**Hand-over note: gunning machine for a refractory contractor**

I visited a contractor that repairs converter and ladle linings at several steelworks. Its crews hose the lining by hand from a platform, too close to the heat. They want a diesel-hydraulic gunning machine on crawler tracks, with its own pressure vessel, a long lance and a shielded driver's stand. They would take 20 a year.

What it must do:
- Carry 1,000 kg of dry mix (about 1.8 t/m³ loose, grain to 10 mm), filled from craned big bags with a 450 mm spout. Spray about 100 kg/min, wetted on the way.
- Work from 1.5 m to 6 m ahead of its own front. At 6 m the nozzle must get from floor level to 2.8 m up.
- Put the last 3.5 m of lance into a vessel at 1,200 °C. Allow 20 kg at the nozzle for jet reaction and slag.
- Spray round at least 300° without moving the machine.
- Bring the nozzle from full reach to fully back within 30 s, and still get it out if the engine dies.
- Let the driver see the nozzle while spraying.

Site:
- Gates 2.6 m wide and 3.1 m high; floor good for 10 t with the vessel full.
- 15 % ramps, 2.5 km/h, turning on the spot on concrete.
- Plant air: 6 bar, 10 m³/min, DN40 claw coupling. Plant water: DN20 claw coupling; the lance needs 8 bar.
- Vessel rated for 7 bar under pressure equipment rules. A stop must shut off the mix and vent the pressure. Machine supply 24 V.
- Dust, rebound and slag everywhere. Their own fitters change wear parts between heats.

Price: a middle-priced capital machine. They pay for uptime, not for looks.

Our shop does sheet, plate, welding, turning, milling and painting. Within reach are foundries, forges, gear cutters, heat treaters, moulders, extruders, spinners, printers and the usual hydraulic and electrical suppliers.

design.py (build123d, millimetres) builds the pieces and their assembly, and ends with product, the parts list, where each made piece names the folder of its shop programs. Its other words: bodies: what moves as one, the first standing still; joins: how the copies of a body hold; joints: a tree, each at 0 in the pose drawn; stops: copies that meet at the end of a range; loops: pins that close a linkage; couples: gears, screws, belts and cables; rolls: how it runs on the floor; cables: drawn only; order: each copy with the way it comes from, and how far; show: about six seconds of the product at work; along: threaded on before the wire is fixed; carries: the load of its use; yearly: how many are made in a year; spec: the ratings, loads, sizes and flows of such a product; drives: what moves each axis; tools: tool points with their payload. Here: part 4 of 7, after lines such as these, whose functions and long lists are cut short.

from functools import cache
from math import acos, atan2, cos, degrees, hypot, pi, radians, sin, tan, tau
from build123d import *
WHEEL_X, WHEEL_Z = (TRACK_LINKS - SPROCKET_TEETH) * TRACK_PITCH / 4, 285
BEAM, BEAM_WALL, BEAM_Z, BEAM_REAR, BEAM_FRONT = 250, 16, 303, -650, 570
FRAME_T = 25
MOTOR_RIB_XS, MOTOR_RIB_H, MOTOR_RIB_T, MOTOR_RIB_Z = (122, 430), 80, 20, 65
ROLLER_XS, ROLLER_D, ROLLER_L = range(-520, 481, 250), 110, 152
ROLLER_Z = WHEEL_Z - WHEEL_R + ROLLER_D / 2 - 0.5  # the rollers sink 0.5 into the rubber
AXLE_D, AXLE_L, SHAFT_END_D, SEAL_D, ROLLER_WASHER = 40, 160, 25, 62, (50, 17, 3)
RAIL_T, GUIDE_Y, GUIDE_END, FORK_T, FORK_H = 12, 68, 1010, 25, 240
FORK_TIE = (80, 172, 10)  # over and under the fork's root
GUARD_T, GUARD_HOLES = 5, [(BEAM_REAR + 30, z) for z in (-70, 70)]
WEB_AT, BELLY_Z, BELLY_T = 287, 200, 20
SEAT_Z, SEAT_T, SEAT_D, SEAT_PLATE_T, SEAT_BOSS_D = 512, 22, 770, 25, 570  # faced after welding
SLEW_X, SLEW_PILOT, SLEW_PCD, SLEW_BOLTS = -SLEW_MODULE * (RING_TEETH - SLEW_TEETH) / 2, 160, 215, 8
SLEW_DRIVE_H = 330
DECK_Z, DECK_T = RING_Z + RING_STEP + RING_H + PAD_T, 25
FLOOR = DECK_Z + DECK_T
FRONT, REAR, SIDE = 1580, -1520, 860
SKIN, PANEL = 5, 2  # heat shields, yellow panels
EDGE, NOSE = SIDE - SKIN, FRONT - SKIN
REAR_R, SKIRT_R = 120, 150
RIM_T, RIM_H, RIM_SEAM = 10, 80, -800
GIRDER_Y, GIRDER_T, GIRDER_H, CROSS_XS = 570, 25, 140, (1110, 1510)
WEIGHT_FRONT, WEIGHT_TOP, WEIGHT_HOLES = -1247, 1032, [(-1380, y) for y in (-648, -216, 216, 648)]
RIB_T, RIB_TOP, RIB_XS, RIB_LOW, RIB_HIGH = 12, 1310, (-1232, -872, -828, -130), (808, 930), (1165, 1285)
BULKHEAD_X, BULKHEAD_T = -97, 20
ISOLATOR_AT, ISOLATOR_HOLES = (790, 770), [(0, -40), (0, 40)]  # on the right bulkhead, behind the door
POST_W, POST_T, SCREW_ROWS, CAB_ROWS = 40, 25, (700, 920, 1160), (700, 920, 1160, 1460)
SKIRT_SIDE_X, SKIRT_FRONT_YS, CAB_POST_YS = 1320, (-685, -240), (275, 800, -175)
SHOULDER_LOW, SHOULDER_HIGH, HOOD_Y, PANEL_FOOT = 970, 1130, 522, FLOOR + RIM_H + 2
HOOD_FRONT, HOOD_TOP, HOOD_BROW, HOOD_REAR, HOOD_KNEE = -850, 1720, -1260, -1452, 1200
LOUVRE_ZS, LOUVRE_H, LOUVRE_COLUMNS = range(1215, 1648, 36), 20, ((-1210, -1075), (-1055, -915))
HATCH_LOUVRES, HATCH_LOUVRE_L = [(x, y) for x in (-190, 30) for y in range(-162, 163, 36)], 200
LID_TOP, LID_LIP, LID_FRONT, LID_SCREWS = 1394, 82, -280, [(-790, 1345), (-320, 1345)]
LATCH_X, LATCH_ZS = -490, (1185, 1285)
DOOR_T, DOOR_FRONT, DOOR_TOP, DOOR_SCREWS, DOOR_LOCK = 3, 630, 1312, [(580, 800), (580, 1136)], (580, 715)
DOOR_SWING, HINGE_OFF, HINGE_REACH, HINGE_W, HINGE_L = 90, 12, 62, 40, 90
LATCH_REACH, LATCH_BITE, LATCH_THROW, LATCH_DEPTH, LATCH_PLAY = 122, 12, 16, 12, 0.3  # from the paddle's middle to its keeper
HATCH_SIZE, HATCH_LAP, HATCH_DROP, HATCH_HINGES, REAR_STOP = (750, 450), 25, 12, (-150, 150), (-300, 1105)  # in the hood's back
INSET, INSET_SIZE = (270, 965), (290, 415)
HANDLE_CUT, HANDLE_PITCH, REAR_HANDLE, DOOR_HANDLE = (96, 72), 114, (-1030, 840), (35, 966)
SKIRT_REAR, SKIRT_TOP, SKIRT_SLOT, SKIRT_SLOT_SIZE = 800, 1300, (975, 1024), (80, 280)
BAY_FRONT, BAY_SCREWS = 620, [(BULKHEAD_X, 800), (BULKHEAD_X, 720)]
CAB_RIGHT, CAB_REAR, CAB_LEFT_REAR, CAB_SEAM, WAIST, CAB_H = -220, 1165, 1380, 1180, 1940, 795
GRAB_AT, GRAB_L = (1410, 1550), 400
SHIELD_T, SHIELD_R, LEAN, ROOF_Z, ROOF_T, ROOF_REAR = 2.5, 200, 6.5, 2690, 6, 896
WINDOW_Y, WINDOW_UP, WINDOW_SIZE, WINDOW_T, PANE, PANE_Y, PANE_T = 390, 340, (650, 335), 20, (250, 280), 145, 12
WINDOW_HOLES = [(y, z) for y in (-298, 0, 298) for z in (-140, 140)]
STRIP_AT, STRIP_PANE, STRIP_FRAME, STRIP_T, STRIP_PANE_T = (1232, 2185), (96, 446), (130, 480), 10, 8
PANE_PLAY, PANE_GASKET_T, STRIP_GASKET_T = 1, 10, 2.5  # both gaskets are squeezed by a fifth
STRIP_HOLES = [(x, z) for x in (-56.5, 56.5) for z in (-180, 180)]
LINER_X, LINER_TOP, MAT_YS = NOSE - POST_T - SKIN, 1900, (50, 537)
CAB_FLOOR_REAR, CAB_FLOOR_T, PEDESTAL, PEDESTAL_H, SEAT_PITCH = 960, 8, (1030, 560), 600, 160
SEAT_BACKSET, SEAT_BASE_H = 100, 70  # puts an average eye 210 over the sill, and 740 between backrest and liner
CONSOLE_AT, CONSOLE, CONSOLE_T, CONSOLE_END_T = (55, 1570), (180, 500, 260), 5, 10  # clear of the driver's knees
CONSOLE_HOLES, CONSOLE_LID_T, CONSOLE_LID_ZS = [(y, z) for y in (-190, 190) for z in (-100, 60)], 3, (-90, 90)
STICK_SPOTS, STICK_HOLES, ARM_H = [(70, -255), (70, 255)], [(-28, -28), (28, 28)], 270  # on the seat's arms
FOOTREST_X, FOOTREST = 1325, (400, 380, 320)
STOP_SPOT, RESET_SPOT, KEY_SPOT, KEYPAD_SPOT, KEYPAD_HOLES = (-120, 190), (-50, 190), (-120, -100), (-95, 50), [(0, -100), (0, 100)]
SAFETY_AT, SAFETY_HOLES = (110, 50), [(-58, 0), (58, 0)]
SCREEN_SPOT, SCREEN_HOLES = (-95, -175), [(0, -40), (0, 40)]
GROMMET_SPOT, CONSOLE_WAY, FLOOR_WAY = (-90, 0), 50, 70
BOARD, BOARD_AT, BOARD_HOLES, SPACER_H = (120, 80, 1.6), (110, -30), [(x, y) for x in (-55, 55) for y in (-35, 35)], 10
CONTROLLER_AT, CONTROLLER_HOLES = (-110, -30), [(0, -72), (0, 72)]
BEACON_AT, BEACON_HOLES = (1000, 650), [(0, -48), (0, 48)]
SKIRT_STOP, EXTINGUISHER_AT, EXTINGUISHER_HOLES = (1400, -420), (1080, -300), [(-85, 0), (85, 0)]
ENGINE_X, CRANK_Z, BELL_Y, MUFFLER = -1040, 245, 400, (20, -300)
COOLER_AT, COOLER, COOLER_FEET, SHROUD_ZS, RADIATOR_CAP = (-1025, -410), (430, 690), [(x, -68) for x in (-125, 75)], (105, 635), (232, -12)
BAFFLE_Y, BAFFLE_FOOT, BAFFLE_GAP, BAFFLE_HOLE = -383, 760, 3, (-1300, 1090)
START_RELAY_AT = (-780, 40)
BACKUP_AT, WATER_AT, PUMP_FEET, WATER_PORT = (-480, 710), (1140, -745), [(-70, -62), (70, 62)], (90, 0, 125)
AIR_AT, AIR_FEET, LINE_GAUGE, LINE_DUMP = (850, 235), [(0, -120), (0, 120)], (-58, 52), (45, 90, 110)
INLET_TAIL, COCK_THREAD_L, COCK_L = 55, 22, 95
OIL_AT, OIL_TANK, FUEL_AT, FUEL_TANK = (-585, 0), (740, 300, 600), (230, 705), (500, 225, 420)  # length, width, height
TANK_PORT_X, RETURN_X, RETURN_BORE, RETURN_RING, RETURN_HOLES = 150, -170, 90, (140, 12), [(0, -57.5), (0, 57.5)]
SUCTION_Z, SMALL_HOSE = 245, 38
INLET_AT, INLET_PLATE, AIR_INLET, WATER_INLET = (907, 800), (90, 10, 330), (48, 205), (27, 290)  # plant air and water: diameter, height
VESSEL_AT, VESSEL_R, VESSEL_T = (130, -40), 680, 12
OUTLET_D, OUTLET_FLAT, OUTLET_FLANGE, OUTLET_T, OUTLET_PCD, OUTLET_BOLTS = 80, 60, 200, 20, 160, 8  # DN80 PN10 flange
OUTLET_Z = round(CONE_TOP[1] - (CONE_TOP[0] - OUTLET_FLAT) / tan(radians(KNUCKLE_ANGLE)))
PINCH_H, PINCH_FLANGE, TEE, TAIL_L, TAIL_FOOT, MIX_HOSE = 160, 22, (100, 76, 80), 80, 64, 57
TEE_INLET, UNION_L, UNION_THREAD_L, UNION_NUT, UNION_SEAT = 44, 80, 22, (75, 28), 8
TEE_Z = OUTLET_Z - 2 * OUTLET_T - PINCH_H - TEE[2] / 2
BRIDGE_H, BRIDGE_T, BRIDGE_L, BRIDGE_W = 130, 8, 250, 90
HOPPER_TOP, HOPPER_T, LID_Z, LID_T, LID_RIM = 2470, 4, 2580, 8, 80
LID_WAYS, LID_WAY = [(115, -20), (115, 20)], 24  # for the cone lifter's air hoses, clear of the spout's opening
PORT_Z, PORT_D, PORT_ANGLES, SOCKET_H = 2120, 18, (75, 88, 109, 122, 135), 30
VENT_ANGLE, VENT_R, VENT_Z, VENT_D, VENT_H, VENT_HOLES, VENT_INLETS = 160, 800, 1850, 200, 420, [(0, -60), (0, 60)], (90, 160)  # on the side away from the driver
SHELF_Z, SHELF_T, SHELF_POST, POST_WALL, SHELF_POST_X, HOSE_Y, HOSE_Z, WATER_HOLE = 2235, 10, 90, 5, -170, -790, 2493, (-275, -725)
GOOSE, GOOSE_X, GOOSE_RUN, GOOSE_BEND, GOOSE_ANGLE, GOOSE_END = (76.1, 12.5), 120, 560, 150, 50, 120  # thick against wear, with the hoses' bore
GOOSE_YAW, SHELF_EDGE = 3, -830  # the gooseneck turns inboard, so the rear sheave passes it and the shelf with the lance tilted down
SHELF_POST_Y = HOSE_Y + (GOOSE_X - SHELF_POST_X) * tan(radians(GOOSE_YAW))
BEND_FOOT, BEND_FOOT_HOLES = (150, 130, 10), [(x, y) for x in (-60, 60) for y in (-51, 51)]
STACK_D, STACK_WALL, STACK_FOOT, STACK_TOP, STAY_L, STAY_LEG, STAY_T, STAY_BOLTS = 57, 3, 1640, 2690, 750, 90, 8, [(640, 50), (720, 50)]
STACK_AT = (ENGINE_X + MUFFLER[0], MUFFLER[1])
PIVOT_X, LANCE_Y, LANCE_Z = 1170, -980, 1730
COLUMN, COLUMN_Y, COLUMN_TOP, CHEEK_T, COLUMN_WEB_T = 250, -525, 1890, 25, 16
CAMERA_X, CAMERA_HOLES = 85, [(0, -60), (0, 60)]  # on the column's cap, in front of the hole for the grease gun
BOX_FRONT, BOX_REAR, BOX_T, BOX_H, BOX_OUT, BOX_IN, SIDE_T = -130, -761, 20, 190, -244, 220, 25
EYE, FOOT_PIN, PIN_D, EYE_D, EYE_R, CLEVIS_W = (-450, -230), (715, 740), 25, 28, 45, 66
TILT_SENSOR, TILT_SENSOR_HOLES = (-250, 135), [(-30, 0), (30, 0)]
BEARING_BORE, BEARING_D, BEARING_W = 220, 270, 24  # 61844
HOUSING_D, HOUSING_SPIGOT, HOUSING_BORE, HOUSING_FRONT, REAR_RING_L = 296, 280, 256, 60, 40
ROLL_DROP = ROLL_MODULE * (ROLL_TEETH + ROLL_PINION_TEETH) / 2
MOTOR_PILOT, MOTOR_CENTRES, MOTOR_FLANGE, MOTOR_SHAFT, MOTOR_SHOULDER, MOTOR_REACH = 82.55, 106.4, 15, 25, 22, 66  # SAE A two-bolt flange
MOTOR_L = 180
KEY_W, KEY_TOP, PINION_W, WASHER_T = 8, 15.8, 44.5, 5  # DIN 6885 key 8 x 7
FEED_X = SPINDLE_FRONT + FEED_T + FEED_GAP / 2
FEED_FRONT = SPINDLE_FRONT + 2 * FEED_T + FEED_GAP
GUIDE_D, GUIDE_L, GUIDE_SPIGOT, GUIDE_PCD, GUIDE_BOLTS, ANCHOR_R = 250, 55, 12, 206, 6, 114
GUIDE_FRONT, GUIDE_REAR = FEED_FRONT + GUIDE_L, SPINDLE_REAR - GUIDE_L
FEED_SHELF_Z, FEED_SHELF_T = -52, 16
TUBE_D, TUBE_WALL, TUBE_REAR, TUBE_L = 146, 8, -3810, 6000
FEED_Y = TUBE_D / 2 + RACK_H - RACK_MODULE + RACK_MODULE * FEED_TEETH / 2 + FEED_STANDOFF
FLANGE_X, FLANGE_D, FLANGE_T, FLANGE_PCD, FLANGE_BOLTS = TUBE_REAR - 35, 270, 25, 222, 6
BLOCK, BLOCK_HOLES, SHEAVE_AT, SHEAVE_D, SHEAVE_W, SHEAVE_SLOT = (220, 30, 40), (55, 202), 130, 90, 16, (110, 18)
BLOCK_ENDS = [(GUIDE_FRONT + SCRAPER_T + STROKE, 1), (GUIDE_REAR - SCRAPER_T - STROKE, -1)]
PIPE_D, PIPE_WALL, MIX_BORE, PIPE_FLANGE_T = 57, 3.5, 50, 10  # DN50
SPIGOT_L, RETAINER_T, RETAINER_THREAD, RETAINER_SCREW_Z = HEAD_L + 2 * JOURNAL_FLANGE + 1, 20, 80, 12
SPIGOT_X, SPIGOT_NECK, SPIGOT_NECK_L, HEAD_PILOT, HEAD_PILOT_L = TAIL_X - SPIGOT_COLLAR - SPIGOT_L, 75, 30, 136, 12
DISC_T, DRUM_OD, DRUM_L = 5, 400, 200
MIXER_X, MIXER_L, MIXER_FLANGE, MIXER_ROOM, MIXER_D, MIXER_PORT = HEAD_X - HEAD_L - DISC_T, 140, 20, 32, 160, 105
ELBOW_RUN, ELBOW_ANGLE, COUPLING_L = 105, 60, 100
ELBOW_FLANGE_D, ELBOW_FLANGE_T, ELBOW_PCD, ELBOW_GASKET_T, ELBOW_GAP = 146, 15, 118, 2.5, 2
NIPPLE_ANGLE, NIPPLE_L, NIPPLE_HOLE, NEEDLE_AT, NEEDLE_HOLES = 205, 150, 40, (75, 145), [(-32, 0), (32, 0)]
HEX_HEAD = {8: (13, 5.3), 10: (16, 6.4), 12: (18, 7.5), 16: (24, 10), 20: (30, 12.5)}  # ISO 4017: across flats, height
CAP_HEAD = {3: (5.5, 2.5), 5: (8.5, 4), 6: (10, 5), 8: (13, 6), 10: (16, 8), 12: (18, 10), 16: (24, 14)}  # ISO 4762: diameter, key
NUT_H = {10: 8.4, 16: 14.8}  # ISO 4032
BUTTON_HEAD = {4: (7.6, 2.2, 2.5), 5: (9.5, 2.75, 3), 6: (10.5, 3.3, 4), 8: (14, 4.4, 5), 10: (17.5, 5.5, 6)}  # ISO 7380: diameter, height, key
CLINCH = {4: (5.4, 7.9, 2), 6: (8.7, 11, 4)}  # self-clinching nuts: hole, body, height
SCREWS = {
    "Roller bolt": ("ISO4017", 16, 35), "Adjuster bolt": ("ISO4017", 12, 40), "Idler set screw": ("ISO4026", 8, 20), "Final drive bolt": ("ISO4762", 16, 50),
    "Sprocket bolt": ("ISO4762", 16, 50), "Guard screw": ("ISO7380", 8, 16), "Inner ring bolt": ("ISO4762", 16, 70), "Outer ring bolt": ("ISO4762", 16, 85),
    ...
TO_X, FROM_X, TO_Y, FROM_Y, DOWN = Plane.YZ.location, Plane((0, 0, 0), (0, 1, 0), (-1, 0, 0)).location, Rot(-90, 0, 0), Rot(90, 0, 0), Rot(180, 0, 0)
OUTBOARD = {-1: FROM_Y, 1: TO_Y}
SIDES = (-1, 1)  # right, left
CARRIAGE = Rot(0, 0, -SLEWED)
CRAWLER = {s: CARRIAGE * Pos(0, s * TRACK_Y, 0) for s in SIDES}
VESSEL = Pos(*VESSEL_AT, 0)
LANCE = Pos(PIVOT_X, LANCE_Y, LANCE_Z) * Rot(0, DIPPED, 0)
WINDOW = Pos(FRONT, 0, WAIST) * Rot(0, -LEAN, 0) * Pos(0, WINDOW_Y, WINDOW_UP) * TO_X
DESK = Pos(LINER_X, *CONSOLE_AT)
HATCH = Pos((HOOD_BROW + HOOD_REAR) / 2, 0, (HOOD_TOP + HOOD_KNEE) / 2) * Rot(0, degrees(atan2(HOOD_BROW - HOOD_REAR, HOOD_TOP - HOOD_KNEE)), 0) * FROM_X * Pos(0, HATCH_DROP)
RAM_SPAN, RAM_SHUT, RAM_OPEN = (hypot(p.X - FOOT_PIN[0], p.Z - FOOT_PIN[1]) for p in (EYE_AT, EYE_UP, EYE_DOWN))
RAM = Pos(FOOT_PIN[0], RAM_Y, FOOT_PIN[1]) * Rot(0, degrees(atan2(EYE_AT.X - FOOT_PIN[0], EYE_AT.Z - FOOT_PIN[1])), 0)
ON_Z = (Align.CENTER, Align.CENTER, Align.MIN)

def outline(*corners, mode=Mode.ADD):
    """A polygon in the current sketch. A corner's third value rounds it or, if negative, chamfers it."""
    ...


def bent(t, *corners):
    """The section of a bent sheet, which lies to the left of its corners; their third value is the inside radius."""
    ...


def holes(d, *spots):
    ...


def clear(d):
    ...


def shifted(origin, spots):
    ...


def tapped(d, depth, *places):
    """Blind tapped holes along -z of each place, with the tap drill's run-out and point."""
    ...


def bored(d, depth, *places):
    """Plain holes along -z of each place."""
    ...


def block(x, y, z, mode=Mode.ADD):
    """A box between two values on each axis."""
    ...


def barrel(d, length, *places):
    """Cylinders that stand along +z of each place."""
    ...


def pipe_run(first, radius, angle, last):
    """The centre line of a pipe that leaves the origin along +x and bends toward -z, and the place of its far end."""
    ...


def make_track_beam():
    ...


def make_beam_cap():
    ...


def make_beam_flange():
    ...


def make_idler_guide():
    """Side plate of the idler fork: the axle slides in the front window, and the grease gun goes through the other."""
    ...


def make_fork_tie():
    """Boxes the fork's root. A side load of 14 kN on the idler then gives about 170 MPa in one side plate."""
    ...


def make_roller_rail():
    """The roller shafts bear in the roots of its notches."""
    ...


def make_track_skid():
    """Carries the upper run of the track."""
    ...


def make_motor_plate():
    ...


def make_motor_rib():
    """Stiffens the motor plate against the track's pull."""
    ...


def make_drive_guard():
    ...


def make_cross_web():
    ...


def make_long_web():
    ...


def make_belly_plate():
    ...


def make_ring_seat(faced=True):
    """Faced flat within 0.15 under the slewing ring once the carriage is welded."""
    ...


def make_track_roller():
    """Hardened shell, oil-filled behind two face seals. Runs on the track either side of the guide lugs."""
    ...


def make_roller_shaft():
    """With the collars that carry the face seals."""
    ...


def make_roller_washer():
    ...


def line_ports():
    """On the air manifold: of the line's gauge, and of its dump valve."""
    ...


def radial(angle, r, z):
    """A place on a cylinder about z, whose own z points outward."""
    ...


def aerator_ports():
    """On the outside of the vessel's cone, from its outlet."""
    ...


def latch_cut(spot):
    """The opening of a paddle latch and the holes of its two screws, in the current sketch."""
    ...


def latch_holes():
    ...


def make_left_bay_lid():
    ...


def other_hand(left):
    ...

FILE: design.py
@cache
def make_right_bay_lid():
    return other_hand(make_left_bay_lid())


def hood_line():
    return [(HOOD_FRONT, HOOD_TOP, 110), (HOOD_BROW, HOOD_TOP, 60), (HOOD_REAR, HOOD_KNEE, 100), (HOOD_REAR, WEIGHT_TOP + 3)]


@cache
def make_hood_shell():
    with BuildPart() as part:
        with BuildSketch(Plane.XZ):
            bent(PANEL, (HOOD_FRONT, LID_TOP), *hood_line())
        extrude(amount=HOOD_Y - PANEL, both=True)
        bored(STACK_D + 8, PANEL, Pos(*STACK_AT, HOOD_TOP))
        bored(22.5, PANEL, Pos(HOOD_REAR, *REAR_STOP) * FROM_X)
        with BuildSketch(Plane(HATCH)):
            RectangleRounded(HATCH_SIZE[0] - 2 * HATCH_LAP, HATCH_SIZE[1] - 2 * HATCH_LAP, 20)
            with Locations(*((38 - HATCH_SIZE[0] / 2 - HINGE_OFF, y) for y in HATCH_HINGES)):
                RectangleRounded(96, HINGE_W + 4, 2)
        extrude(amount=-PANEL, mode=Mode.SUBTRACT)
    return part.part


@cache
def make_hood_side():
    """With the slots that let the cooling air through."""
    with BuildPart() as part:
        with BuildSketch(Plane.XZ):
            outline((HOOD_FRONT, SHOULDER_HIGH + 2), *((*c[:2], c[2] + PANEL) if len(c) == 3 else c for c in hood_line()), (WEIGHT_FRONT - 3, WEIGHT_TOP + 3), (WEIGHT_FRONT - 3, SHOULDER_HIGH + 2))
            for z in LOUVRE_ZS:
                slope = HOOD_REAR + 50 + (HOOD_BROW - HOOD_REAR) * (z - HOOD_KNEE) / (HOOD_TOP - HOOD_KNEE)
                for rear, front in ((round(slope), RIB_XS[0] - 22), *LOUVRE_COLUMNS):
                    if front - rear > 40:
                        with Locations(((rear + front) / 2, z)):
                            SlotOverall(front - rear, LOUVRE_H, mode=Mode.SUBTRACT)
            holes(clear(6), *((x, z) for x in RIB_XS[:2] for z in RIB_HIGH))
        extrude(amount=PANEL / 2, both=True)
    return part.part


@cache
def make_hood_baffle():
    """Stands round the cooler and parts the engine's room from the warm air, which leaves by the right slots, the deck's grille and the open bay: 0.2 m2 each way for 1 m3/s."""
    rear, front = (COOLER_AT[0] + s * (COOLER[0] / 2 + BAFFLE_GAP) for s in SIDES)
    over, tank, back, roof = FLOOR + COOLER[1] + BAFFLE_GAP, OIL_AT[0] - OIL_TANK[1] / 2 - BAFFLE_GAP, HOOD_REAR + 12, HOOD_TOP - PANEL
    with BuildPart() as part:
        with BuildSketch(Plane.XZ):
            outline((HOOD_FRONT - PANEL, roof, 110), (HOOD_BROW + 12, roof, 60), (back, HOOD_KNEE, 100), (back, WEIGHT_TOP + BAFFLE_GAP, 5), (rear, WEIGHT_TOP + BAFFLE_GAP, 5), (rear, over), (front, over),
                    (front, BAFFLE_FOOT, 10), (tank, BAFFLE_FOOT, 10), (tank, LID_TOP - 2 * PANEL, 5), (HOOD_FRONT - PANEL, LID_TOP - 2 * PANEL))
            holes(20, BAFFLE_HOLE)
        extrude(amount=PANEL / 2, both=True)
    return part.part


@cache
def make_service_door():
    rear = BULKHEAD_X - BULKHEAD_T / 2
    with BuildPart() as part:
        with BuildSketch(Plane.XZ):
            outline((rear, DECK_Z + 10, 30), (DOOR_FRONT, DECK_Z + 10, 30), (DOOR_FRONT, 1200, 80), (535, DOOR_TOP, 20), (200, DOOR_TOP, 40), (rear, 1075, 60))
            with Locations(INSET):
                RectangleRounded(*INSET_SIZE, 10, mode=Mode.SUBTRACT)
            latch_cut(DOOR_HANDLE)
            holes(clear(8), *DOOR_SCREWS)
            holes(clear(10), DOOR_LOCK)
        extrude(amount=DOOR_T / 2, both=True)
    return part.part


@cache
def make_door_inset():
    with BuildPart() as part:
        with BuildSketch(Plane.XZ):
            RectangleRounded(INSET_SIZE[0] + 36, INSET_SIZE[1] + 36, 10)
            holes(22, (-50, -70))
        extrude(amount=PANEL / 2, both=True)
    return part.part


def hatch_latch_x():
    return HATCH_SIZE[0] / 2 - HATCH_LAP - LATCH_REACH


@cache
def make_engine_hatch():
    """Opens on the dipstick and the air cleaner; the fan draws through its slots."""
    with BuildPart() as part:
        with BuildSketch():
            RectangleRounded(*HATCH_SIZE, 30)
            latch_cut((hatch_latch_x(), 0))
            with Locations(*HATCH_LOUVRES):
                SlotOverall(HATCH_LOUVRE_L, LOUVRE_H, mode=Mode.SUBTRACT)
            holes(clear(8), *((HINGE_REACH - HINGE_OFF - HATCH_SIZE[0] / 2, y) for y in HATCH_HINGES))
        extrude(amount=DOOR_T)
    return part.part


@cache
def make_hatch_keeper():
    with BuildPart() as part:
        Box(30, 60, LATCH_DEPTH - PANEL, align=(Align.MIN, Align.CENTER, Align.MAX))
    return part.part


@cache
def make_hinge_base():
    """With the pin along z, and the bar that stops the leaf. The shut door runs along +x and opens toward +y."""
    with BuildPart() as part:
        for s in SIDES:
            ends = sorted((s * (HINGE_W / 2 + 0.2), s * HINGE_L / 2))
            barrel(16, ends[1] - ends[0], Pos(0, 0, ends[0]))
            block((-10, 0), (-HINGE_OFF, HINGE_OFF), ends)
        block((-30, -9), (-HINGE_OFF, 4 - HINGE_OFF), (-HINGE_L / 2, HINGE_L / 2))
        block((-10, 0), (8.5, HINGE_OFF), (-HINGE_L / 2, HINGE_L / 2))
        Cylinder(4, HINGE_L)
    return part.part


@cache
def make_hinge_leaf():
    """Cranked round the door's edge."""
    with BuildPart() as part:
        with BuildSketch():
            Circle(8)
            outline((6, 0), (6, -HINGE_OFF - 6, 3), (HINGE_REACH + 16, -HINGE_OFF - 6), (HINGE_REACH + 16, -HINGE_OFF), (HINGE_OFF - 0.5, -HINGE_OFF), (HINGE_OFF - 0.5, 0))
            holes(8.1)
        extrude(amount=HINGE_W / 2, both=True)
        bored(8, 6, Pos(HINGE_REACH, -HINGE_OFF, 0) * TO_Y)
    return part.part


@cache
def make_door_latch():
    high = 0.1 - LATCH_DEPTH - LATCH_PLAY
    low = high - 12.2
    with BuildPart() as part:
        block((-65, 65), (-45, 45), (-6, 0))
        block((40, LATCH_REACH - 7), (-15, 15), (low - 5, 0))
        with BuildSketch(Plane.XY.offset(-22)):
            RectangleRounded(HANDLE_CUT[0] - 1, HANDLE_CUT[1] - 1, 6)
        extrude(amount=22 + DOOR_T + 2)
        block((-40, -12), (-30, 30), (-18, DOOR_T + 2), Mode.SUBTRACT)
        block((60, LATCH_REACH), (-8.1, 8.1), (low, high), Mode.SUBTRACT)
        block((60 - LATCH_THROW, 70), (-11.1, 11.1), (low, high), Mode.SUBTRACT)
        bored(4, 6, *(Pos(x, y, 0) for x, y in latch_holes()))
    return part.part


@cache
def make_latch_bolt():
    """Its bevel lets the door slam."""
    top, tip = -LATCH_DEPTH - LATCH_PLAY, LATCH_REACH + LATCH_BITE
    with BuildPart() as part:
        with BuildSketch(Plane.XZ):
            outline((60, top - 12), (tip - 14, top - 12), (tip, top - 2), (tip, top), (60, top))
        extrude(amount=8, both=True)
        block((60, 70), (-11, 11), (top - 12, top))
    return part.part


@cache
def make_latch_bezel():
    with BuildPart() as part:
        with BuildSketch():
            RectangleRounded(HANDLE_PITCH + 16, HANDLE_CUT[1] + 26, 6)
            latch_cut((0, 0))
        extrude(amount=3)
    return part.part


@cache
def make_recessed_handle():
    with BuildPart() as part:
        with BuildSketch():
            RectangleRounded(HANDLE_PITCH + 16, HANDLE_CUT[1] + 26, 6)
            holes(clear(4), *((s * HANDLE_PITCH / 2, 0) for s in SIDES))
        extrude(amount=3)
        with BuildSketch():
            RectangleRounded(HANDLE_CUT[0] - 1, HANDLE_CUT[1] - 1, 6)
        extrude(amount=-20)
        with BuildSketch(Plane.XY.offset(3)):
            RectangleRounded(HANDLE_CUT[0] - 7, HANDLE_CUT[1] - 7, 4)
        extrude(amount=-20, mode=Mode.SUBTRACT)
    return part.part


@cache
def make_draw_latch():
    """Rubber pad on a steel base; its tongue keeps the lid's lip from rattling."""
    half = (LATCH_ZS[1] - LATCH_ZS[0]) / 2
    with BuildPart() as part:
        with BuildSketch():
            outline((-34, -half - 15, 8), (34, -half - 15, 8), (42, half + 24, 8), (-42, half + 24, 8))
            holes(clear(4), (0, -half), (0, half))
        extrude(amount=3)
        with BuildSketch(Plane.XY.offset(3)):
            RectangleRounded(56, 2 * half - 24, 10)
        extrude(amount=20, taper=8)
        block((-28, 28), (half + 12, half + 42), (PANEL, PANEL + 4))
    return part.part


@cache
def make_bay_top():
    with BuildPart() as part:
        with BuildSketch():
            outline((BULKHEAD_X - BULKHEAD_T / 2, 600), (BAY_FRONT, 600), (BAY_FRONT, EDGE), (BULKHEAD_X - BULKHEAD_T / 2, EDGE))
            holes(2 * VESSEL_R - 60, (VESSEL_AT[0], -VESSEL_AT[1]))
            holes(clear(6), *BAY_SCREWS)
            holes(150, FUEL_AT)  # to reach the fuel cap on the left, the valves on the right
        extrude(amount=SKIN / 2, both=True)
    return part.part


@cache
def make_front_skirt():
    with BuildPart() as part:
        with BuildSketch(Plane.XY.offset(DECK_Z)):
            bent(SKIN, (SKIRT_REAR, -SIDE), (FRONT, -SIDE, SKIRT_R - SKIN), (FRONT, CAB_RIGHT + 11))
        extrude(amount=SKIRT_TOP - DECK_Z)
        with BuildSketch(Plane.XZ.offset(SIDE)):
            with Locations(SKIRT_SLOT):
                RectangleRounded(*SKIRT_SLOT_SIZE, 8)
        extrude(amount=-SKIN, mode=Mode.SUBTRACT)
        bored(clear(8), SKIN, *skirt_screws())
    return part.part


def skirt_screws():
    return [*(Pos(x, -SIDE, z) * FROM_Y for x in (SKIRT_REAR + 25, SKIRT_SIDE_X) for z in SCREW_ROWS), *(Pos(FRONT, y, z) * TO_X for y in SKIRT_FRONT_YS for z in SCREW_ROWS)]


def cab_screws():
    return [Pos(FRONT, y, z) * TO_X for y in CAB_POST_YS[:2] for z in CAB_ROWS]


@cache
def make_skirt_top():
    near, far, front = COLUMN_Y - COLUMN / 2 - 5, COLUMN_Y + COLUMN / 2 + 5, PIVOT_X + COLUMN / 2 + 5
    with BuildPart() as part:
        with BuildSketch():
            outline((SKIRT_REAR, -EDGE), (NOSE, -EDGE, SKIRT_R - SKIN), (NOSE, CAB_RIGHT), (SKIRT_REAR + 60, CAB_RIGHT, 10), (SKIRT_REAR + 60, far, 10), (front, far, 4), (front, near, 4), (SKIRT_REAR, near - 30, 10))
            holes(22.5, SKIRT_STOP)
            holes(CLINCH[6][0], *shifted(EXTINGUISHER_AT, EXTINGUISHER_HOLES))
        extrude(amount=SKIN)
    return part.part


@cache
def make_cab_apron():
    """The cab's front under its seam."""
    with BuildPart() as part:
        with BuildSketch(Plane.XY.offset(DECK_Z)):
            bent(SKIN, (FRONT, CAB_RIGHT + 12), (FRONT, SIDE, 5), (CAB_LEFT_REAR, SIDE))
        extrude(amount=CAB_SEAM - DECK_Z)
        bored(clear(8), SKIN, *(p for p in cab_screws() if p.position.Z < CAB_SEAM))
    return part.part


@cache
def make_cab_base():
    with BuildPart() as part:
        with BuildSketch(Plane.XY.offset(CAB_SEAM)):
            bent(SKIN, (CAB_REAR, CAB_RIGHT), (FRONT, CAB_RIGHT, 5), (FRONT, SIDE, 5), (CAB_LEFT_REAR, SIDE))
        extrude(amount=WAIST - CAB_SEAM)
        block((CAB_REAR, FRONT), (CAB_RIGHT, CAB_RIGHT + 12), (CAB_SEAM, SKIRT_TOP + 1), Mode.SUBTRACT)
        bored(clear(8), SKIN, *(p for p in cab_screws() if p.position.Z > CAB_SEAM))
        bored(clear(8), SKIN, *(Pos(GRAB_AT[0], SIDE, GRAB_AT[1] + s * GRAB_L / 2) * TO_Y for s in SIDES))
    return part.part


@cache
def make_grab_handle():
    """The driver climbs in by it, over the left track and the deck's edge."""
    with BuildPart() as part:
        with BuildSketch(Plane.YZ):
            bent(20, (GRAB_L / 2 + 10, 0), (GRAB_L / 2 + 10, 65, 15), (-GRAB_L / 2 - 10, 65, 15), (-GRAB_L / 2 - 10, 0))
        extrude(amount=12, both=True)
        tapped(8, 17, *(Pos(0, s * GRAB_L / 2, 0) * DOWN for s in SIDES))
    return part.part


@cache
def make_waist_plate():
    right = CAB_RIGHT + SKIN
    with BuildPart() as part:
        with BuildSketch():
            outline((CAB_REAR, right), (NOSE, right, 5), (NOSE, EDGE, 5), (CAB_LEFT_REAR, EDGE), (CAB_LEFT_REAR, EDGE - 60), (NOSE - 80, EDGE - 60, 20), (NOSE - 80, 0, 60), (1360, right + 60, 60), (CAB_REAR, right + 60))
        extrude(amount=SKIN)
    return part.part


@cache
def make_cab_shield():
    """Leans back from the waist; its origin is on the front face there."""
    rear, left_rear, step = CAB_REAR - FRONT, CAB_LEFT_REAR - FRONT, -308
    lean = Rot(0, -LEAN, 0)
    with BuildPart() as part:
        with BuildSketch(Plane(lean).offset(-100)):
            bent(SHIELD_T, (-600, CAB_RIGHT), (0, CAB_RIGHT, SHIELD_R - SHIELD_T), (0, SIDE, 4), (-600, SIDE))
        extrude(amount=CAB_H + 200)
        with BuildSketch(Plane.XZ):
            outline((rear, 0), (50, 0), (50, CAB_H), (step, CAB_H), (step, ROOF_Z - WAIST), (rear, ROOF_Z - WAIST))
        extrude(amount=SIDE + 10, both=True, mode=Mode.INTERSECT)
        block((rear - 1, left_rear), (0, SIDE + 1), (-1, CAB_H + 1), Mode.SUBTRACT)
        with BuildSketch(Plane(Pos(-FRONT, 0, -WAIST) * WINDOW)):
            with GridLocations(2 * PANE_Y, 1, 2, 1):
                RectangleRounded(PANE[0] - 24, PANE[1] - 24, 6)
        extrude(amount=-SHIELD_T, mode=Mode.SUBTRACT)
        with BuildSketch(Plane.XZ.offset(-CAB_RIGHT)):
            with Locations((STRIP_AT[0] - FRONT, STRIP_AT[1] - WAIST)):
                RectangleRounded(STRIP_PANE[0] - 14, STRIP_PANE[1] - 14, 6)
            with Locations((STRIP_AT[0] - FRONT - 5, 600)):
                RectangleRounded(54, 190, 20)
        extrude(amount=-SHIELD_T, mode=Mode.SUBTRACT)
    return part.part

@cache
def make_cab_roof():
    front = FRONT - (ROOF_Z - WAIST) * tan(radians(LEAN)) - SHIELD_T - 0.3
    right, left = CAB_RIGHT + SHIELD_T + 0.2, SIDE - SHIELD_T - 0.2
    with BuildPart() as part:
        with BuildSketch():
            outline((ROOF_REAR, right, 30), (front, right, SHIELD_R - SHIELD_T + 1), (front, left, 5), (ROOF_REAR, left, 30))
            holes(5, *shifted(BEACON_AT, BEACON_HOLES))
            holes(20, BEACON_AT)
        extrude(amount=ROOF_T)
    return part.part


@cache
def make_lifting_lug():
    with BuildPart() as part:
        with BuildSketch(Plane.XZ):
            outline((-55, 0), (55, 0), (30, 72, 25), (-30, 72, 25))
            holes(30, (0, 38))
        extrude(amount=5, both=True)
    return part.part


def window_plate(t, opening, hole):
    with BuildPart() as part:
        with BuildSketch():
            RectangleRounded(*WINDOW_SIZE, 6)
            with GridLocations(2 * PANE_Y, 1, 2, 1):
                RectangleRounded(*opening, 5, mode=Mode.SUBTRACT)
            holes(hole, *WINDOW_HOLES)
        extrude(amount=t)
    return part.part


@cache
def make_window_frame():
    return window_plate(WINDOW_T, (PANE[0] + PANE_PLAY, PANE[1] + PANE_PLAY), 5)


@cache
def make_window_bezel():
    return window_plate(SHIELD_T, (PANE[0] - 14, PANE[1] - 14), clear(5))


def gasket(size, width, t):
    with BuildPart() as part:
        with BuildSketch():
            RectangleRounded(*size, 5)
            RectangleRounded(size[0] - 2 * width, size[1] - 2 * width, 6, mode=Mode.SUBTRACT)
        extrude(amount=t / 2, both=True)
    return part.part


@cache
def make_window_gasket():
    return gasket(PANE, 12, PANE_GASKET_T)


@cache
def make_side_gasket():
    return gasket(STRIP_PANE, 7, STRIP_GASKET_T)


def pane(size, t):
    with BuildPart() as part:
        with BuildSketch():
            RectangleRounded(*size, 5)
        extrude(amount=t)
    return part.part


@cache
def make_front_pane():
    return pane(PANE, PANE_T)


@cache
def make_side_pane():
    return pane(STRIP_PANE, STRIP_PANE_T)


def strip_plate(t, opening, hole):
    with BuildPart() as part:
        with BuildSketch():
            RectangleRounded(*STRIP_FRAME, 5)
            RectangleRounded(*opening, 5, mode=Mode.SUBTRACT)
            holes(hole, *STRIP_HOLES)
        extrude(amount=t)
    return part.part


@cache
def make_side_pane_frame():
    return strip_plate(STRIP_T, (STRIP_PANE[0] + PANE_PLAY, STRIP_PANE[1] + PANE_PLAY), 4)


@cache
def make_side_pane_bezel():
    return strip_plate(SHIELD_T, (STRIP_PANE[0] - 14, STRIP_PANE[1] - 14), clear(4))


@cache
def make_cab_liner():
    """Inner skin of the cab's front."""
    with BuildPart() as part:
        with BuildSketch():
            outline((CAB_RIGHT + 20, FLOOR + GIRDER_H + CAB_FLOOR_T, 5), (EDGE - 16, FLOOR + GIRDER_H + CAB_FLOOR_T, 5), (EDGE - 16, LINER_TOP, 5), (CAB_RIGHT + 20, LINER_TOP, 5))
            holes(5, *shifted(CONSOLE_AT, CONSOLE_HOLES))
            holes(10, *shifted(CONSOLE_AT, shifted(CONTROLLER_AT, CONTROLLER_HOLES) + shifted(SAFETY_AT, SAFETY_HOLES) + shifted(BOARD_AT, BOARD_HOLES)))
        extrude(amount=SKIN)
    return part.part


@cache
def make_insulation_mat():
    with BuildPart() as part:
        Box(400, 1080, POST_T - 1, align=ON_Z)
    return part.part


@cache
def make_cab_floor():
    with BuildPart() as part:
        with BuildSketch():
            outline((CAB_FLOOR_REAR, CAB_RIGHT + 10, 20), (NOSE - POST_T, CAB_RIGHT + 10, 5), (NOSE - POST_T, EDGE - RIM_T, 5), (CAB_FLOOR_REAR, EDGE - RIM_T, 20))
            holes(FLOOR_WAY, (LINER_X + GROMMET_SPOT[0], CONSOLE_AT[0]))
        extrude(amount=CAB_FLOOR_T)
    return part.part


@cache
def make_footrest():
    """450 under the seat's cushion."""
    length, width, height = FOOTREST
    with BuildPart() as part:
        with BuildSketch(Plane.XZ):
            bent(SKIN, (length / 2, 0), (length / 2, height, 5), (-length / 2, height, 5), (-length / 2, 0))
        extrude(amount=width / 2, both=True)
    return part.part


@cache
def make_seat_pedestal():
    with BuildPart() as part:
        with BuildSketch():
            RectangleRounded(SHELF_POST, SHELF_POST, 2 * POST_WALL)
            RectangleRounded(SHELF_POST - 2 * POST_WALL, SHELF_POST - 2 * POST_WALL, POST_WALL, mode=Mode.SUBTRACT)
        extrude(amount=PEDESTAL_H)
    return part.part


def seat_holes():
    return [(x * SEAT_PITCH / 2, y * SEAT_PITCH / 2) for x in SIDES for y in SIDES]


@cache
def make_seat_plate():
    with BuildPart() as part:
        with BuildSketch():
            RectangleRounded(SEAT_PITCH + 40, SEAT_PITCH + 40, 15)
            holes(clear(8), *seat_holes())
            holes(20)
        extrude(amount=BRIDGE_T)
    return part.part


@cache
def make_driver_seat():
    """With a lap belt, a switch in the cushion, and an arm for each joystick; the left one folds up."""
    with BuildPart() as part:
        with BuildSketch(Plane.XZ):
            with Locations((-SEAT_BACKSET, SEAT_BASE_H)):
                outline((-190, 0, 40), (200, 0, 20), (205, 100, 45), (-125, 85, 40), (-160, 480, 30), (-225, 470, 30))
        extrude(amount=205, both=True)
        block((-SEAT_BACKSET - 130, SEAT_PITCH / 2 + 20), (-120, 120), (0, SEAT_BASE_H + 10))
        tapped(8, 16, *(Pos(x, y, 0) * DOWN for x, y in seat_holes()))
        for x, y in STICK_SPOTS:
            block((x - 200, x + 55), (y - 42, y + 42), (ARM_H - 70, ARM_H))
            block((x - 200, x - 130), sorted((0.75 * y, 0.9 * y)), (SEAT_BASE_H + 20, ARM_H - 60))
            bored(45, 50, Pos(x, y, ARM_H))
            bored(5, 8, *(Pos(u, v, ARM_H) for u, v in shifted((x, y), STICK_HOLES)))
    return part.part


@cache
def make_console_body():
    depth, width, height = CONSOLE
    with BuildPart() as part:
        with BuildSketch(Plane.XZ):
            bent(CONSOLE_T, (-depth, -height / 2), (0, -height / 2, 5), (0, height / 2, 5), (-depth, height / 2))
        extrude(amount=width / 2, both=True)
        bored(5, CONSOLE_T, *(Pos(x, y, height / 2) for x, y in shifted(KEYPAD_SPOT, KEYPAD_HOLES) + shifted(SCREEN_SPOT, SCREEN_HOLES)))
        bored(22.5, CONSOLE_T, *(Pos(x, y, height / 2) for x, y in (STOP_SPOT, RESET_SPOT, KEY_SPOT, KEYPAD_SPOT, SCREEN_SPOT)))
        bored(CONSOLE_WAY, CONSOLE_T, Pos(*GROMMET_SPOT, -height / 2) * DOWN)
        bored(clear(5), CONSOLE_T, *(Pos(0, y, z) * TO_X for y, z in CONSOLE_HOLES))
        bored(5, CONSOLE_T, *(Pos(0, y, z) * TO_X for y, z in shifted(CONTROLLER_AT, CONTROLLER_HOLES) + shifted(SAFETY_AT, SAFETY_HOLES)))
        bored(3, CONSOLE_T, *(Pos(0, y, z) * TO_X for y, z in shifted(BOARD_AT, BOARD_HOLES)))
    return part.part


@cache
def make_console_end():
    depth, half = CONSOLE[0], CONSOLE[2] / 2 - CONSOLE_T
    with BuildPart() as part:
        with BuildSketch(Plane.XZ):
            outline((-depth, -half), (-CONSOLE_T, -half, 5), (-CONSOLE_T, half, 5), (-depth, half))
        extrude(amount=CONSOLE_END_T / 2, both=True)
        tapped(5, 12, *(Pos(-depth, 0, z) * FROM_X for z in CONSOLE_LID_ZS))
    return part.part


def console_lid_holes():
    return [(s * (CONSOLE[1] - CONSOLE_END_T - 6) / 2, z) for s in SIDES for z in CONSOLE_LID_ZS]


@cache
def make_console_lid():
    with BuildPart() as part:
        with BuildSketch():
            RectangleRounded(*CONSOLE[1:], 4)
            holes(clear(5), *console_lid_holes())
        extrude(amount=CONSOLE_LID_T)
    return part.part


@cache
def make_relay_board():
    with BuildPart() as part:
        with BuildSketch():
            Rectangle(*BOARD[:2])
            holes(3.2, *BOARD_HOLES)
        extrude(amount=BOARD[2])
    return part.part


@cache
def make_board_spacer():
    with BuildPart() as part:
        with BuildSketch():
            RegularPolygon(2.75, 6, major_radius=False)
        extrude(amount=SPACER_H)
        barrel(3, CONSOLE_T, DOWN)
        bored(3, 7, Pos(0, 0, SPACER_H))
    return part.part


@cache
def make_controller():
    with BuildPart() as part:
        block((-85, 85), (-60, 60), (0, 42))
        block((-15, 15), (-80, 80), (0, 5))
        block((-60, 60), (-14, 14), (42, 60))
        bored(clear(5), 5, *(Pos(x, y, 5) for x, y in CONTROLLER_HOLES))
    return part.part


@cache
def make_safety_relay():
    with BuildPart() as part:
        block((-50, 50), (-22, 22), (0, 100))
        block((-66, 66), (-10, 10), (0, 5))
        bored(clear(5), 5, *(Pos(x, y, 5) for x, y in SAFETY_HOLES))
    return part.part


@cache
def make_keypad():
    """Keys for fill, pressurise, vent, air, water, mix, rinse, travel mode, travel speed, siren, backup pump and engine stop; knobs for the rates of mix and water."""
    with BuildPart() as part:
        with BuildSketch():
            RectangleRounded(140, 180, 10)
        extrude(amount=24)
        block((-12, 12), (-110, 110), (0, 5))
        block((5, 60), (-45, 45), (23, 24), Mode.SUBTRACT)
        barrel(16, 3, *(Pos(x, y, 24) for x in (-50, -22) for y in range(-65, 66, 26)))
        barrel(26, 16, *(Pos(32, s * 68, 24) for s in SIDES))
        barrel(18, 22, DOWN)
        bored(clear(5), 5, *(Pos(x, y, 5) for x, y in KEYPAD_HOLES))
    return part.part


@cache
def make_reset_button():
    with BuildPart() as part:
        barrel(22, 18, DOWN)
        barrel(29, 12, Pos())
        barrel(21, 3, Pos(0, 0, 12))
    return part.part


@cache
def make_joystick():
    with BuildPart() as part:
        with BuildSketch(Plane.XZ):
            outline((0, -45), (22, -45), (22, 0), (30, 0), (30, 12), (10, 55), (10, 70), (19, 85), (17, 160, 12), (0, 160))
        revolve(axis=Axis.Z)
        with BuildSketch():
            RectangleRounded(72, 72, 8)
            holes(clear(5), *STICK_HOLES)
        extrude(amount=5)
    return part.part


@cache
def make_stop_button():
    with BuildPart() as part:
        with BuildSketch(Plane.XZ):
            outline((0, -18), (11, -18), (11, 0), (15, 0), (15, 12), (30, 16), (30, 28, 8), (0, 30))
        revolve(axis=Axis.Z)
    return part.part


@cache
def make_key_switch():
    with BuildPart() as part:
        barrel(22, 18, DOWN)
        barrel(29, 14, Pos())
        block((-11, 11), (-1.5, 1.5), (14, 40))
    return part.part


@cache
def make_contact_block():
    with BuildPart() as part:
        block((-15, 15), (-20, 20), (-48, 0))
        bored(22, 17, Pos())
    return part.part


def grommet(hole, t):
    r = hole / 2
    with BuildPart() as part:
        with BuildSketch(Plane.XZ):
            outline((r - 4, -3), (r + 1, -3), (r + 1, 0), (r, 0), (r, t), (r + 1, t), (r + 1, t + 3), (r - 4, t + 3))
        revolve(axis=Axis.Z)
    return part.part


@cache
def make_grommet():
    return grommet(CONSOLE_WAY, CONSOLE_T)


@cache
def make_floor_grommet():
    return grommet(FLOOR_WAY, CAB_FLOOR_T)


@cache
def make_lid_grommet():
    return grommet(LID_WAY, LID_T)


@cache
def make_beacon():
    with BuildPart() as part:
        with BuildSketch(Plane.XZ):
            outline((0, 0), (58, 0), (58, 5), (38, 5), (34, 85, 25), (0, 85))
        revolve(axis=Axis.Z)
        bored(clear(5), 5, *(Pos(x, y, 5) for x, y in BEACON_HOLES))
    return part.part


@cache
def make_camera():
    """Looks past the feed box to the nozzle, 12 degrees right and 10 down. Plant air cools its housing and sweeps its glass."""
    aim = Pos(0, 0, 85) * Rot(0, 0, -12) * Rot(0, 10, 0) * TO_X
    with BuildPart() as part:
        block((-25, 25), (-75, 75), (0, 6))
        block((-20, 20), (-25, 25), (6, 60))
        barrel(90, 160, aim * Pos(0, 0, -40))
        bored(60, 10, aim * Pos(0, 0, 120))
        bored(clear(6), 6, *(Pos(x, y, 6) for x, y in CAMERA_HOLES))
    return part.part


@cache
def make_screen():
    """Turned toward the driver, and lower than his windows."""
    with BuildPart() as part:
        with BuildSketch():
            RectangleRounded(30, 100, 8)
            holes(clear(5), *SCREEN_HOLES)
        extrude(amount=5)
        barrel(24, 60, Pos())
        barrel(18, 22, DOWN)
        with Locations(Pos(0, 0, 105) * Rot(0, 0, -45)):
            Box(30, 180, 120)
    return part.part


@cache
def make_extinguisher():
    """In its foot bracket."""
    with BuildPart() as part:
        with BuildSketch(Plane.XZ):
            outline((0, 0), (66, 0), (66, 690, 50), (0, 705))
        revolve(axis=Axis.Z)
        with BuildSketch():
            SlotOverall(200, 40)
            holes(clear(6), *EXTINGUISHER_HOLES)
        extrude(amount=6)
    return part.part


# ---------------------------------------------------------------- fasteners

@cache
def screw(name):
    standard, d, length = SCREWS[name]
    with BuildPart() as part:
        barrel(d, length, DOWN)
        if standard == "ISO4017":
            with BuildSketch():
                RegularPolygon(HEX_HEAD[d][0] / 2, 6, major_radius=False)
            extrude(amount=HEX_HEAD[d][1])
            return part.part
        top, key = 0, d / 2
        if standard == "ISO4762":
            top, key = d, CAP_HEAD[d][1]
            barrel(CAP_HEAD[d][0], d, Pos())
        if standard == "ISO7380":
            across, top, key = BUTTON_HEAD[d]
            with BuildSketch(Plane.XZ):
                outline((0, 0), (across / 2, 0), (across / 2, 0.3 * top), (0.62 * key, top), (0, top))
            revolve(axis=Axis.Z)
        with BuildSketch(Plane.XY.offset(top)):
            RegularPolygon(key / 2, 6, major_radius=False)
        extrude(amount=-0.5 * d, mode=Mode.SUBTRACT)
    return part.part


@cache
def make_clinch_nut(d):
    hole, body, height = CLINCH[d]
    with BuildPart() as part:
        barrel(body, height, Pos())
        barrel(hole, 0.9, DOWN)
        bored(d, height + 0.9, Pos(0, 0, height))
    return part.part


@cache
def make_nut(d):
    with BuildPart() as part:
        with BuildSketch():
            RegularPolygon(HEX_HEAD[d][0] / 2, 6, major_radius=False)
            holes(d)
        extrude(amount=NUT_H[d])
    return part.part


# ---------------------------------------------------------------- assembly

def at_each(place, spots, z=0):
    return [place * Pos(x, y, z) for x, y in spots]


def along(x, y=0, z=0):
    """A place on the lance whose own z points forward."""
    return LANCE * Pos(x, y, z) * TO_X


def backward(x, y=0, z=0):
    return LANCE * Pos(x, y, z) * FROM_X


SPROCKET = {s: CRAWLER[s] * Pos(-WHEEL_X, 0, WHEEL_Z) * OUTBOARD[s] for s in SIDES}
IDLER = {s: CRAWLER[s] * Pos(WHEEL_X, 0, WHEEL_Z) for s in SIDES}
ROLLERS = [CRAWLER[s] * Pos(x, 0, ROLLER_Z) for s in SIDES for x in ROLLER_XS]
FORK = {s: CRAWLER[s] * Pos(BEAM_FRONT, 0, WHEEL_Z) * TO_X for s in SIDES}
ON_DECK = Pos(0, 0, FLOOR)
OIL, FUEL = ON_DECK * Pos(*OIL_AT) * Rot(0, 0, 90), ON_DECK * Pos(*FUEL_AT)
PUMP = ON_DECK * Pos(ENGINE_X, BELL_Y, CRANK_Z) * TO_Y
SLEEVE = Pos(PIVOT_X, COLUMN_Y, LANCE_Z)
PINCH = VESSEL * Pos(0, 0, OUTLET_Z - OUTLET_T - PINCH_H)
OUTLETS = [VESSEL * radial(a, TEE[0] / 2, TEE_Z) for a in (90, 270)]  # air in, mix out
SUCTION, RETURN = OIL * Pos(OIL_TANK[0] / 2, 0, SUCTION_Z) * TO_X, OIL * Pos(RETURN_X, 0, OIL_TANK[2] + RETURN_RING[1])
TAILS = [p * Pos(0, 0, UNION_L + UNION_SEAT) for p in (SUCTION, *OUTLETS)]
TANK_PORTS = [p * Pos(TANK_PORT_X, 0, size[2]) for p, size in ((OIL, OIL_TANK), (FUEL, FUEL_TANK))]
INLETS = [ON_DECK * Pos(*INLET_AT, z) * TO_Y for _, z in (AIR_INLET, WATER_INLET)]
AIR_COCK, START_RELAY = INLETS[0] * Pos(0, 0, -INLET_TAIL) * Rot(0, 0, 180), ON_DECK * Pos(*START_RELAY_AT)
LINE_PORTS = [ON_DECK * Pos(*AIR_AT) * p for p in line_ports()]
PORTS = [VESSEL * radial(a, VESSEL_R, PORT_Z) for a in PORT_ANGLES]
VENT_SHELF = VESSEL * Rot(0, 0, VENT_ANGLE) * Pos(0, 0, VENT_Z)
VENT_FILTER = VENT_SHELF * Pos(VENT_R, 0, SHELF_T)
AERATORS = [VESSEL * Pos(0, 0, OUTLET_Z) * p for p in aerator_ports()]
WATER_VALVE, ISOLATOR = ON_DECK * Pos(*WATER_AT) * Pos(WATER_PORT), Pos(BULKHEAD_X + BULKHEAD_T / 2, -ISOLATOR_AT[0], ISOLATOR_AT[1]) * TO_X
HOSE_POST = Pos(SHELF_POST_X, SHELF_POST_Y) * Rot(0, 0, -GOOSE_YAW)
BEND_SEAT = HOSE_POST * Pos(0, 0, HOSE_Z - GOOSE[0] / 2 - BEND_FOOT[2])
GOOSENECK = Pos(GOOSE_X, HOSE_Y, HOSE_Z) * Rot(0, 0, 180 - GOOSE_YAW)
GOOSE_OUTLET = GOOSENECK * pipe_run(GOOSE_RUN, GOOSE_BEND, GOOSE_ANGLE, GOOSE_END)[1]
ELBOW_SEAT = backward(MIXER_X - MIXER_L - ELBOW_GAP)
TAIL = LANCE * Pos(MIXER_X - MIXER_L - ELBOW_GAP - ELBOW_FLANGE_T, 0, 0) * Rot(0, 0, 180)
TAIL_INLET = TAIL * pipe_run(ELBOW_RUN, GOOSE_BEND, ELBOW_ANGLE, ELBOW_RUN)[1]
NIPPLE = along(MIXER_X - MIXER_L) * radial(NIPPLE_ANGLE, MIXER_D / 2, MIXER_L - MIXER_PORT)
NEEDLE = along(MIXER_X + DISC_T, *NEEDLE_AT)
MOTORS = [backward(BOX_FRONT, 0, -ROLL_DROP), LANCE * Pos(FEED_X, FEED_Y, FEED_SHELF_Z)]  # roll, feed
ENCODERS = [ON_DECK * Pos(SLEW_X, 0, SLEW_DRIVE_H), *(m * Pos(0, 0, -MOTOR_L) * DOWN for m in MOTORS)]  # slew, roll, feed
REAR_FLANGE, RETAINER_SCREW = backward(FLANGE_X - PIPE_FLANGE_T), backward(SPIGOT_X) * radial(0, RETAINER_THREAD / 2 + 20, RETAINER_SCREW_Z)
EYES = [RAM * Pos(0, -SIDE_T / 2, z) * TO_Y for z in (0, RAM_SPAN)]
PINS = [RAM * Pos(0, CLEVIS_W / 2, z) * TO_Y for z in (0, RAM_SPAN)]
WASHERS = [*(m * Pos(0, 0, MOTOR_SHOULDER + PINION_W) for m in MOTORS), *(p * Pos(0, 0, -CLEVIS_W - 0.5) * DOWN for p in PINS)]
GUIDES = [along(FEED_FRONT), backward(GUIDE_REAR + GUIDE_L)]
BEARINGS = [along(HOUSING_FRONT - BEARING_W), along(BOX_REAR - REAR_RING_L)]
BLOCKS = [LANCE * Pos(end, TUBE_D / 2, 0) * Rot(0, 90 - 90 * way, 0) for end, way in BLOCK_ENDS]
SHEAVES = [b * Pos(SHEAVE_AT, BLOCK[1] / 2, 0) for b in BLOCKS]
RING_SEAT = along(MIXER_X - MIXER_L)
INCLINOMETER = LANCE * Pos(TILT_SENSOR[0], BOX_IN + SIDE_T, TILT_SENSOR[1]) * TO_Y
HANDLES = [Pos(REAR_HANDLE[0], s * SIDE, REAR_HANDLE[1]) * OUTBOARD[s] for s in SIDES]
HINGES = [*(Plane((DOOR_FRONT + HINGE_OFF, s * (EDGE + HINGE_OFF), z), (-1, 0, 0), (0, 0, -s)).location for s in SIDES for _, z in DOOR_SCREWS),
          *(HATCH * Pos(-HATCH_SIZE[0] / 2 - HINGE_OFF, y, HINGE_OFF) * FROM_Y for y in HATCH_HINGES)]  # two each: right door, left door, engine hatch
LATCHES = [*(Plane((DOOR_HANDLE[0], s * EDGE, DOOR_HANDLE[1]), (-1, 0, 0), (0, s, 0)).location for s in SIDES), HATCH * Pos(hatch_latch_x(), 0)]
DOOR_STUDS = {s: Pos(DOOR_LOCK[0], s * EDGE, DOOR_LOCK[1]) for s in SIDES}  # for their earth straps
TRIM_NUTS = [*((REAR_HANDLE[0] + k * HANDLE_PITCH / 2, SIDE - PANEL, REAR_HANDLE[1]) for k in SIDES), *((x, HOOD_Y - PANEL, z) for x, z in [*LID_SCREWS, *((LATCH_X, z) for z in LATCH_ZS)])]  # in the rear panel and the mid panel
STRIP = Pos(STRIP_AT[0], CAB_RIGHT + SHIELD_T, STRIP_AT[1]) * TO_Y
SEAT = Pos(*PEDESTAL, FLOOR + GIRDER_H + CAB_FLOOR_T + PEDESTAL_H)
STICKS = at_each(SEAT, STICK_SPOTS, BRIDGE_T + ARM_H)
DESK_TOP, DESK_BACK = DESK * Pos(0, 0, CONSOLE[2] / 2), DESK * Pos(-CONSOLE_T, 0, 0)
RELAYS, CONTROLLER, SAFETY = (DESK_BACK * Pos(0, *at) * FROM_X for at in (BOARD_AT, CONTROLLER_AT, SAFETY_AT))
STOPS = [(DESK_TOP * Pos(*STOP_SPOT), CONSOLE_T), (Pos(*SKIRT_STOP, SKIRT_TOP), SKIN), (Pos(HOOD_REAR, *REAR_STOP) * FROM_X, PANEL)]
ROOF = Pos(0, 0, ROOF_Z)
CAMERA, SCREEN = Pos(PIVOT_X + CAMERA_X, COLUMN_Y, COLUMN_TOP + 10), DESK_TOP * Pos(*SCREEN_SPOT)

if __name__ == "__main__":
    assembly = Compound(children=[
        # undercarriage
        CARRIAGE * Pos(0, 0, SEAT_Z) * make_ring_seat(),  # Ring seat-1
        *[CARRIAGE * Pos(s * WEB_AT, 0, 0) * make_cross_web() for s in SIDES],  # Cross web
        *[CARRIAGE * Pos(0, s * WEB_AT, BELLY_Z) * make_long_web() for s in SIDES],  # Long web
        CARRIAGE * Pos(0, 0, BELLY_Z - BELLY_T) * make_belly_plate(),  # Belly plate-1
        *[CRAWLER[s] * Pos(0, 0, BEAM_Z) * Rot(90 + 90 * s, 0, 0) * make_track_beam() for s in SIDES],  # Track beam
        *[CRAWLER[s] * Pos(BEAM_REAR - GUARD_T, 0, BEAM_Z) * TO_X * make_beam_cap() for s in SIDES],  # Beam cap
        *[FORK[s] * make_beam_flange() for s in SIDES],  # Beam flange
        *[IDLER[s] * Pos(0, k * (GUIDE_Y + FORK_T / 2), 0) * make_idler_guide() for s in SIDES for k in SIDES],  # Idler guide
        *[CRAWLER[s] * Pos(BEAM_FRONT + FRAME_T, 0, WHEEL_Z + k * (FORK_H + FORK_TIE[2]) / 2) * make_fork_tie() for s in SIDES for k in SIDES],  # Fork tie
        *[CRAWLER[s] * Pos(0, k * (AXLE_L + RAIL_T) / 2, ROLLER_Z) * make_roller_rail() for s in SIDES for k in SIDES],  # Roller rail
        *[CRAWLER[s] * Pos(0, 0, BEAM_Z + BEAM / 2) * make_track_skid() for s in SIDES],  # Track skid

        *[CRAWLER[s] * Pos(-WHEEL_X, -s * (BEAM + FRAME_T) / 2, WHEEL_Z) * make_motor_plate() for s in SIDES],  # Motor plate
        *[CRAWLER[s] * Pos(-WHEEL_X, -s * (BEAM / 2 + FRAME_T), WHEEL_Z + k * MOTOR_RIB_Z) * Rot(90 + 90 * s, 0, 0) * make_motor_rib() for s in SIDES for k in SIDES],  # Motor rib
        *[CRAWLER[s] * Pos(0, s * (BEAM + GUARD_T) / 2, BEAM_Z) * make_drive_guard() for s in SIDES],  # Drive guard
        *[CRAWLER[s] * Pos(x, s * (BEAM / 2 + GUARD_T), BEAM_Z + z) * OUTBOARD[s] * screw("Guard screw") for s in SIDES for x, z in GUARD_HOLES],  # Guard screw
        *[r * TO_Y * make_track_roller() for r in ROLLERS],  # Track roller
        *[r * TO_Y * make_roller_shaft() for r in ROLLERS],  # Roller shaft
        *[r * OUTBOARD[k] * Pos(0, 0, AXLE_L / 2 + RAIL_T) * make_roller_washer() for k in SIDES for r in ROLLERS],  # Roller washer
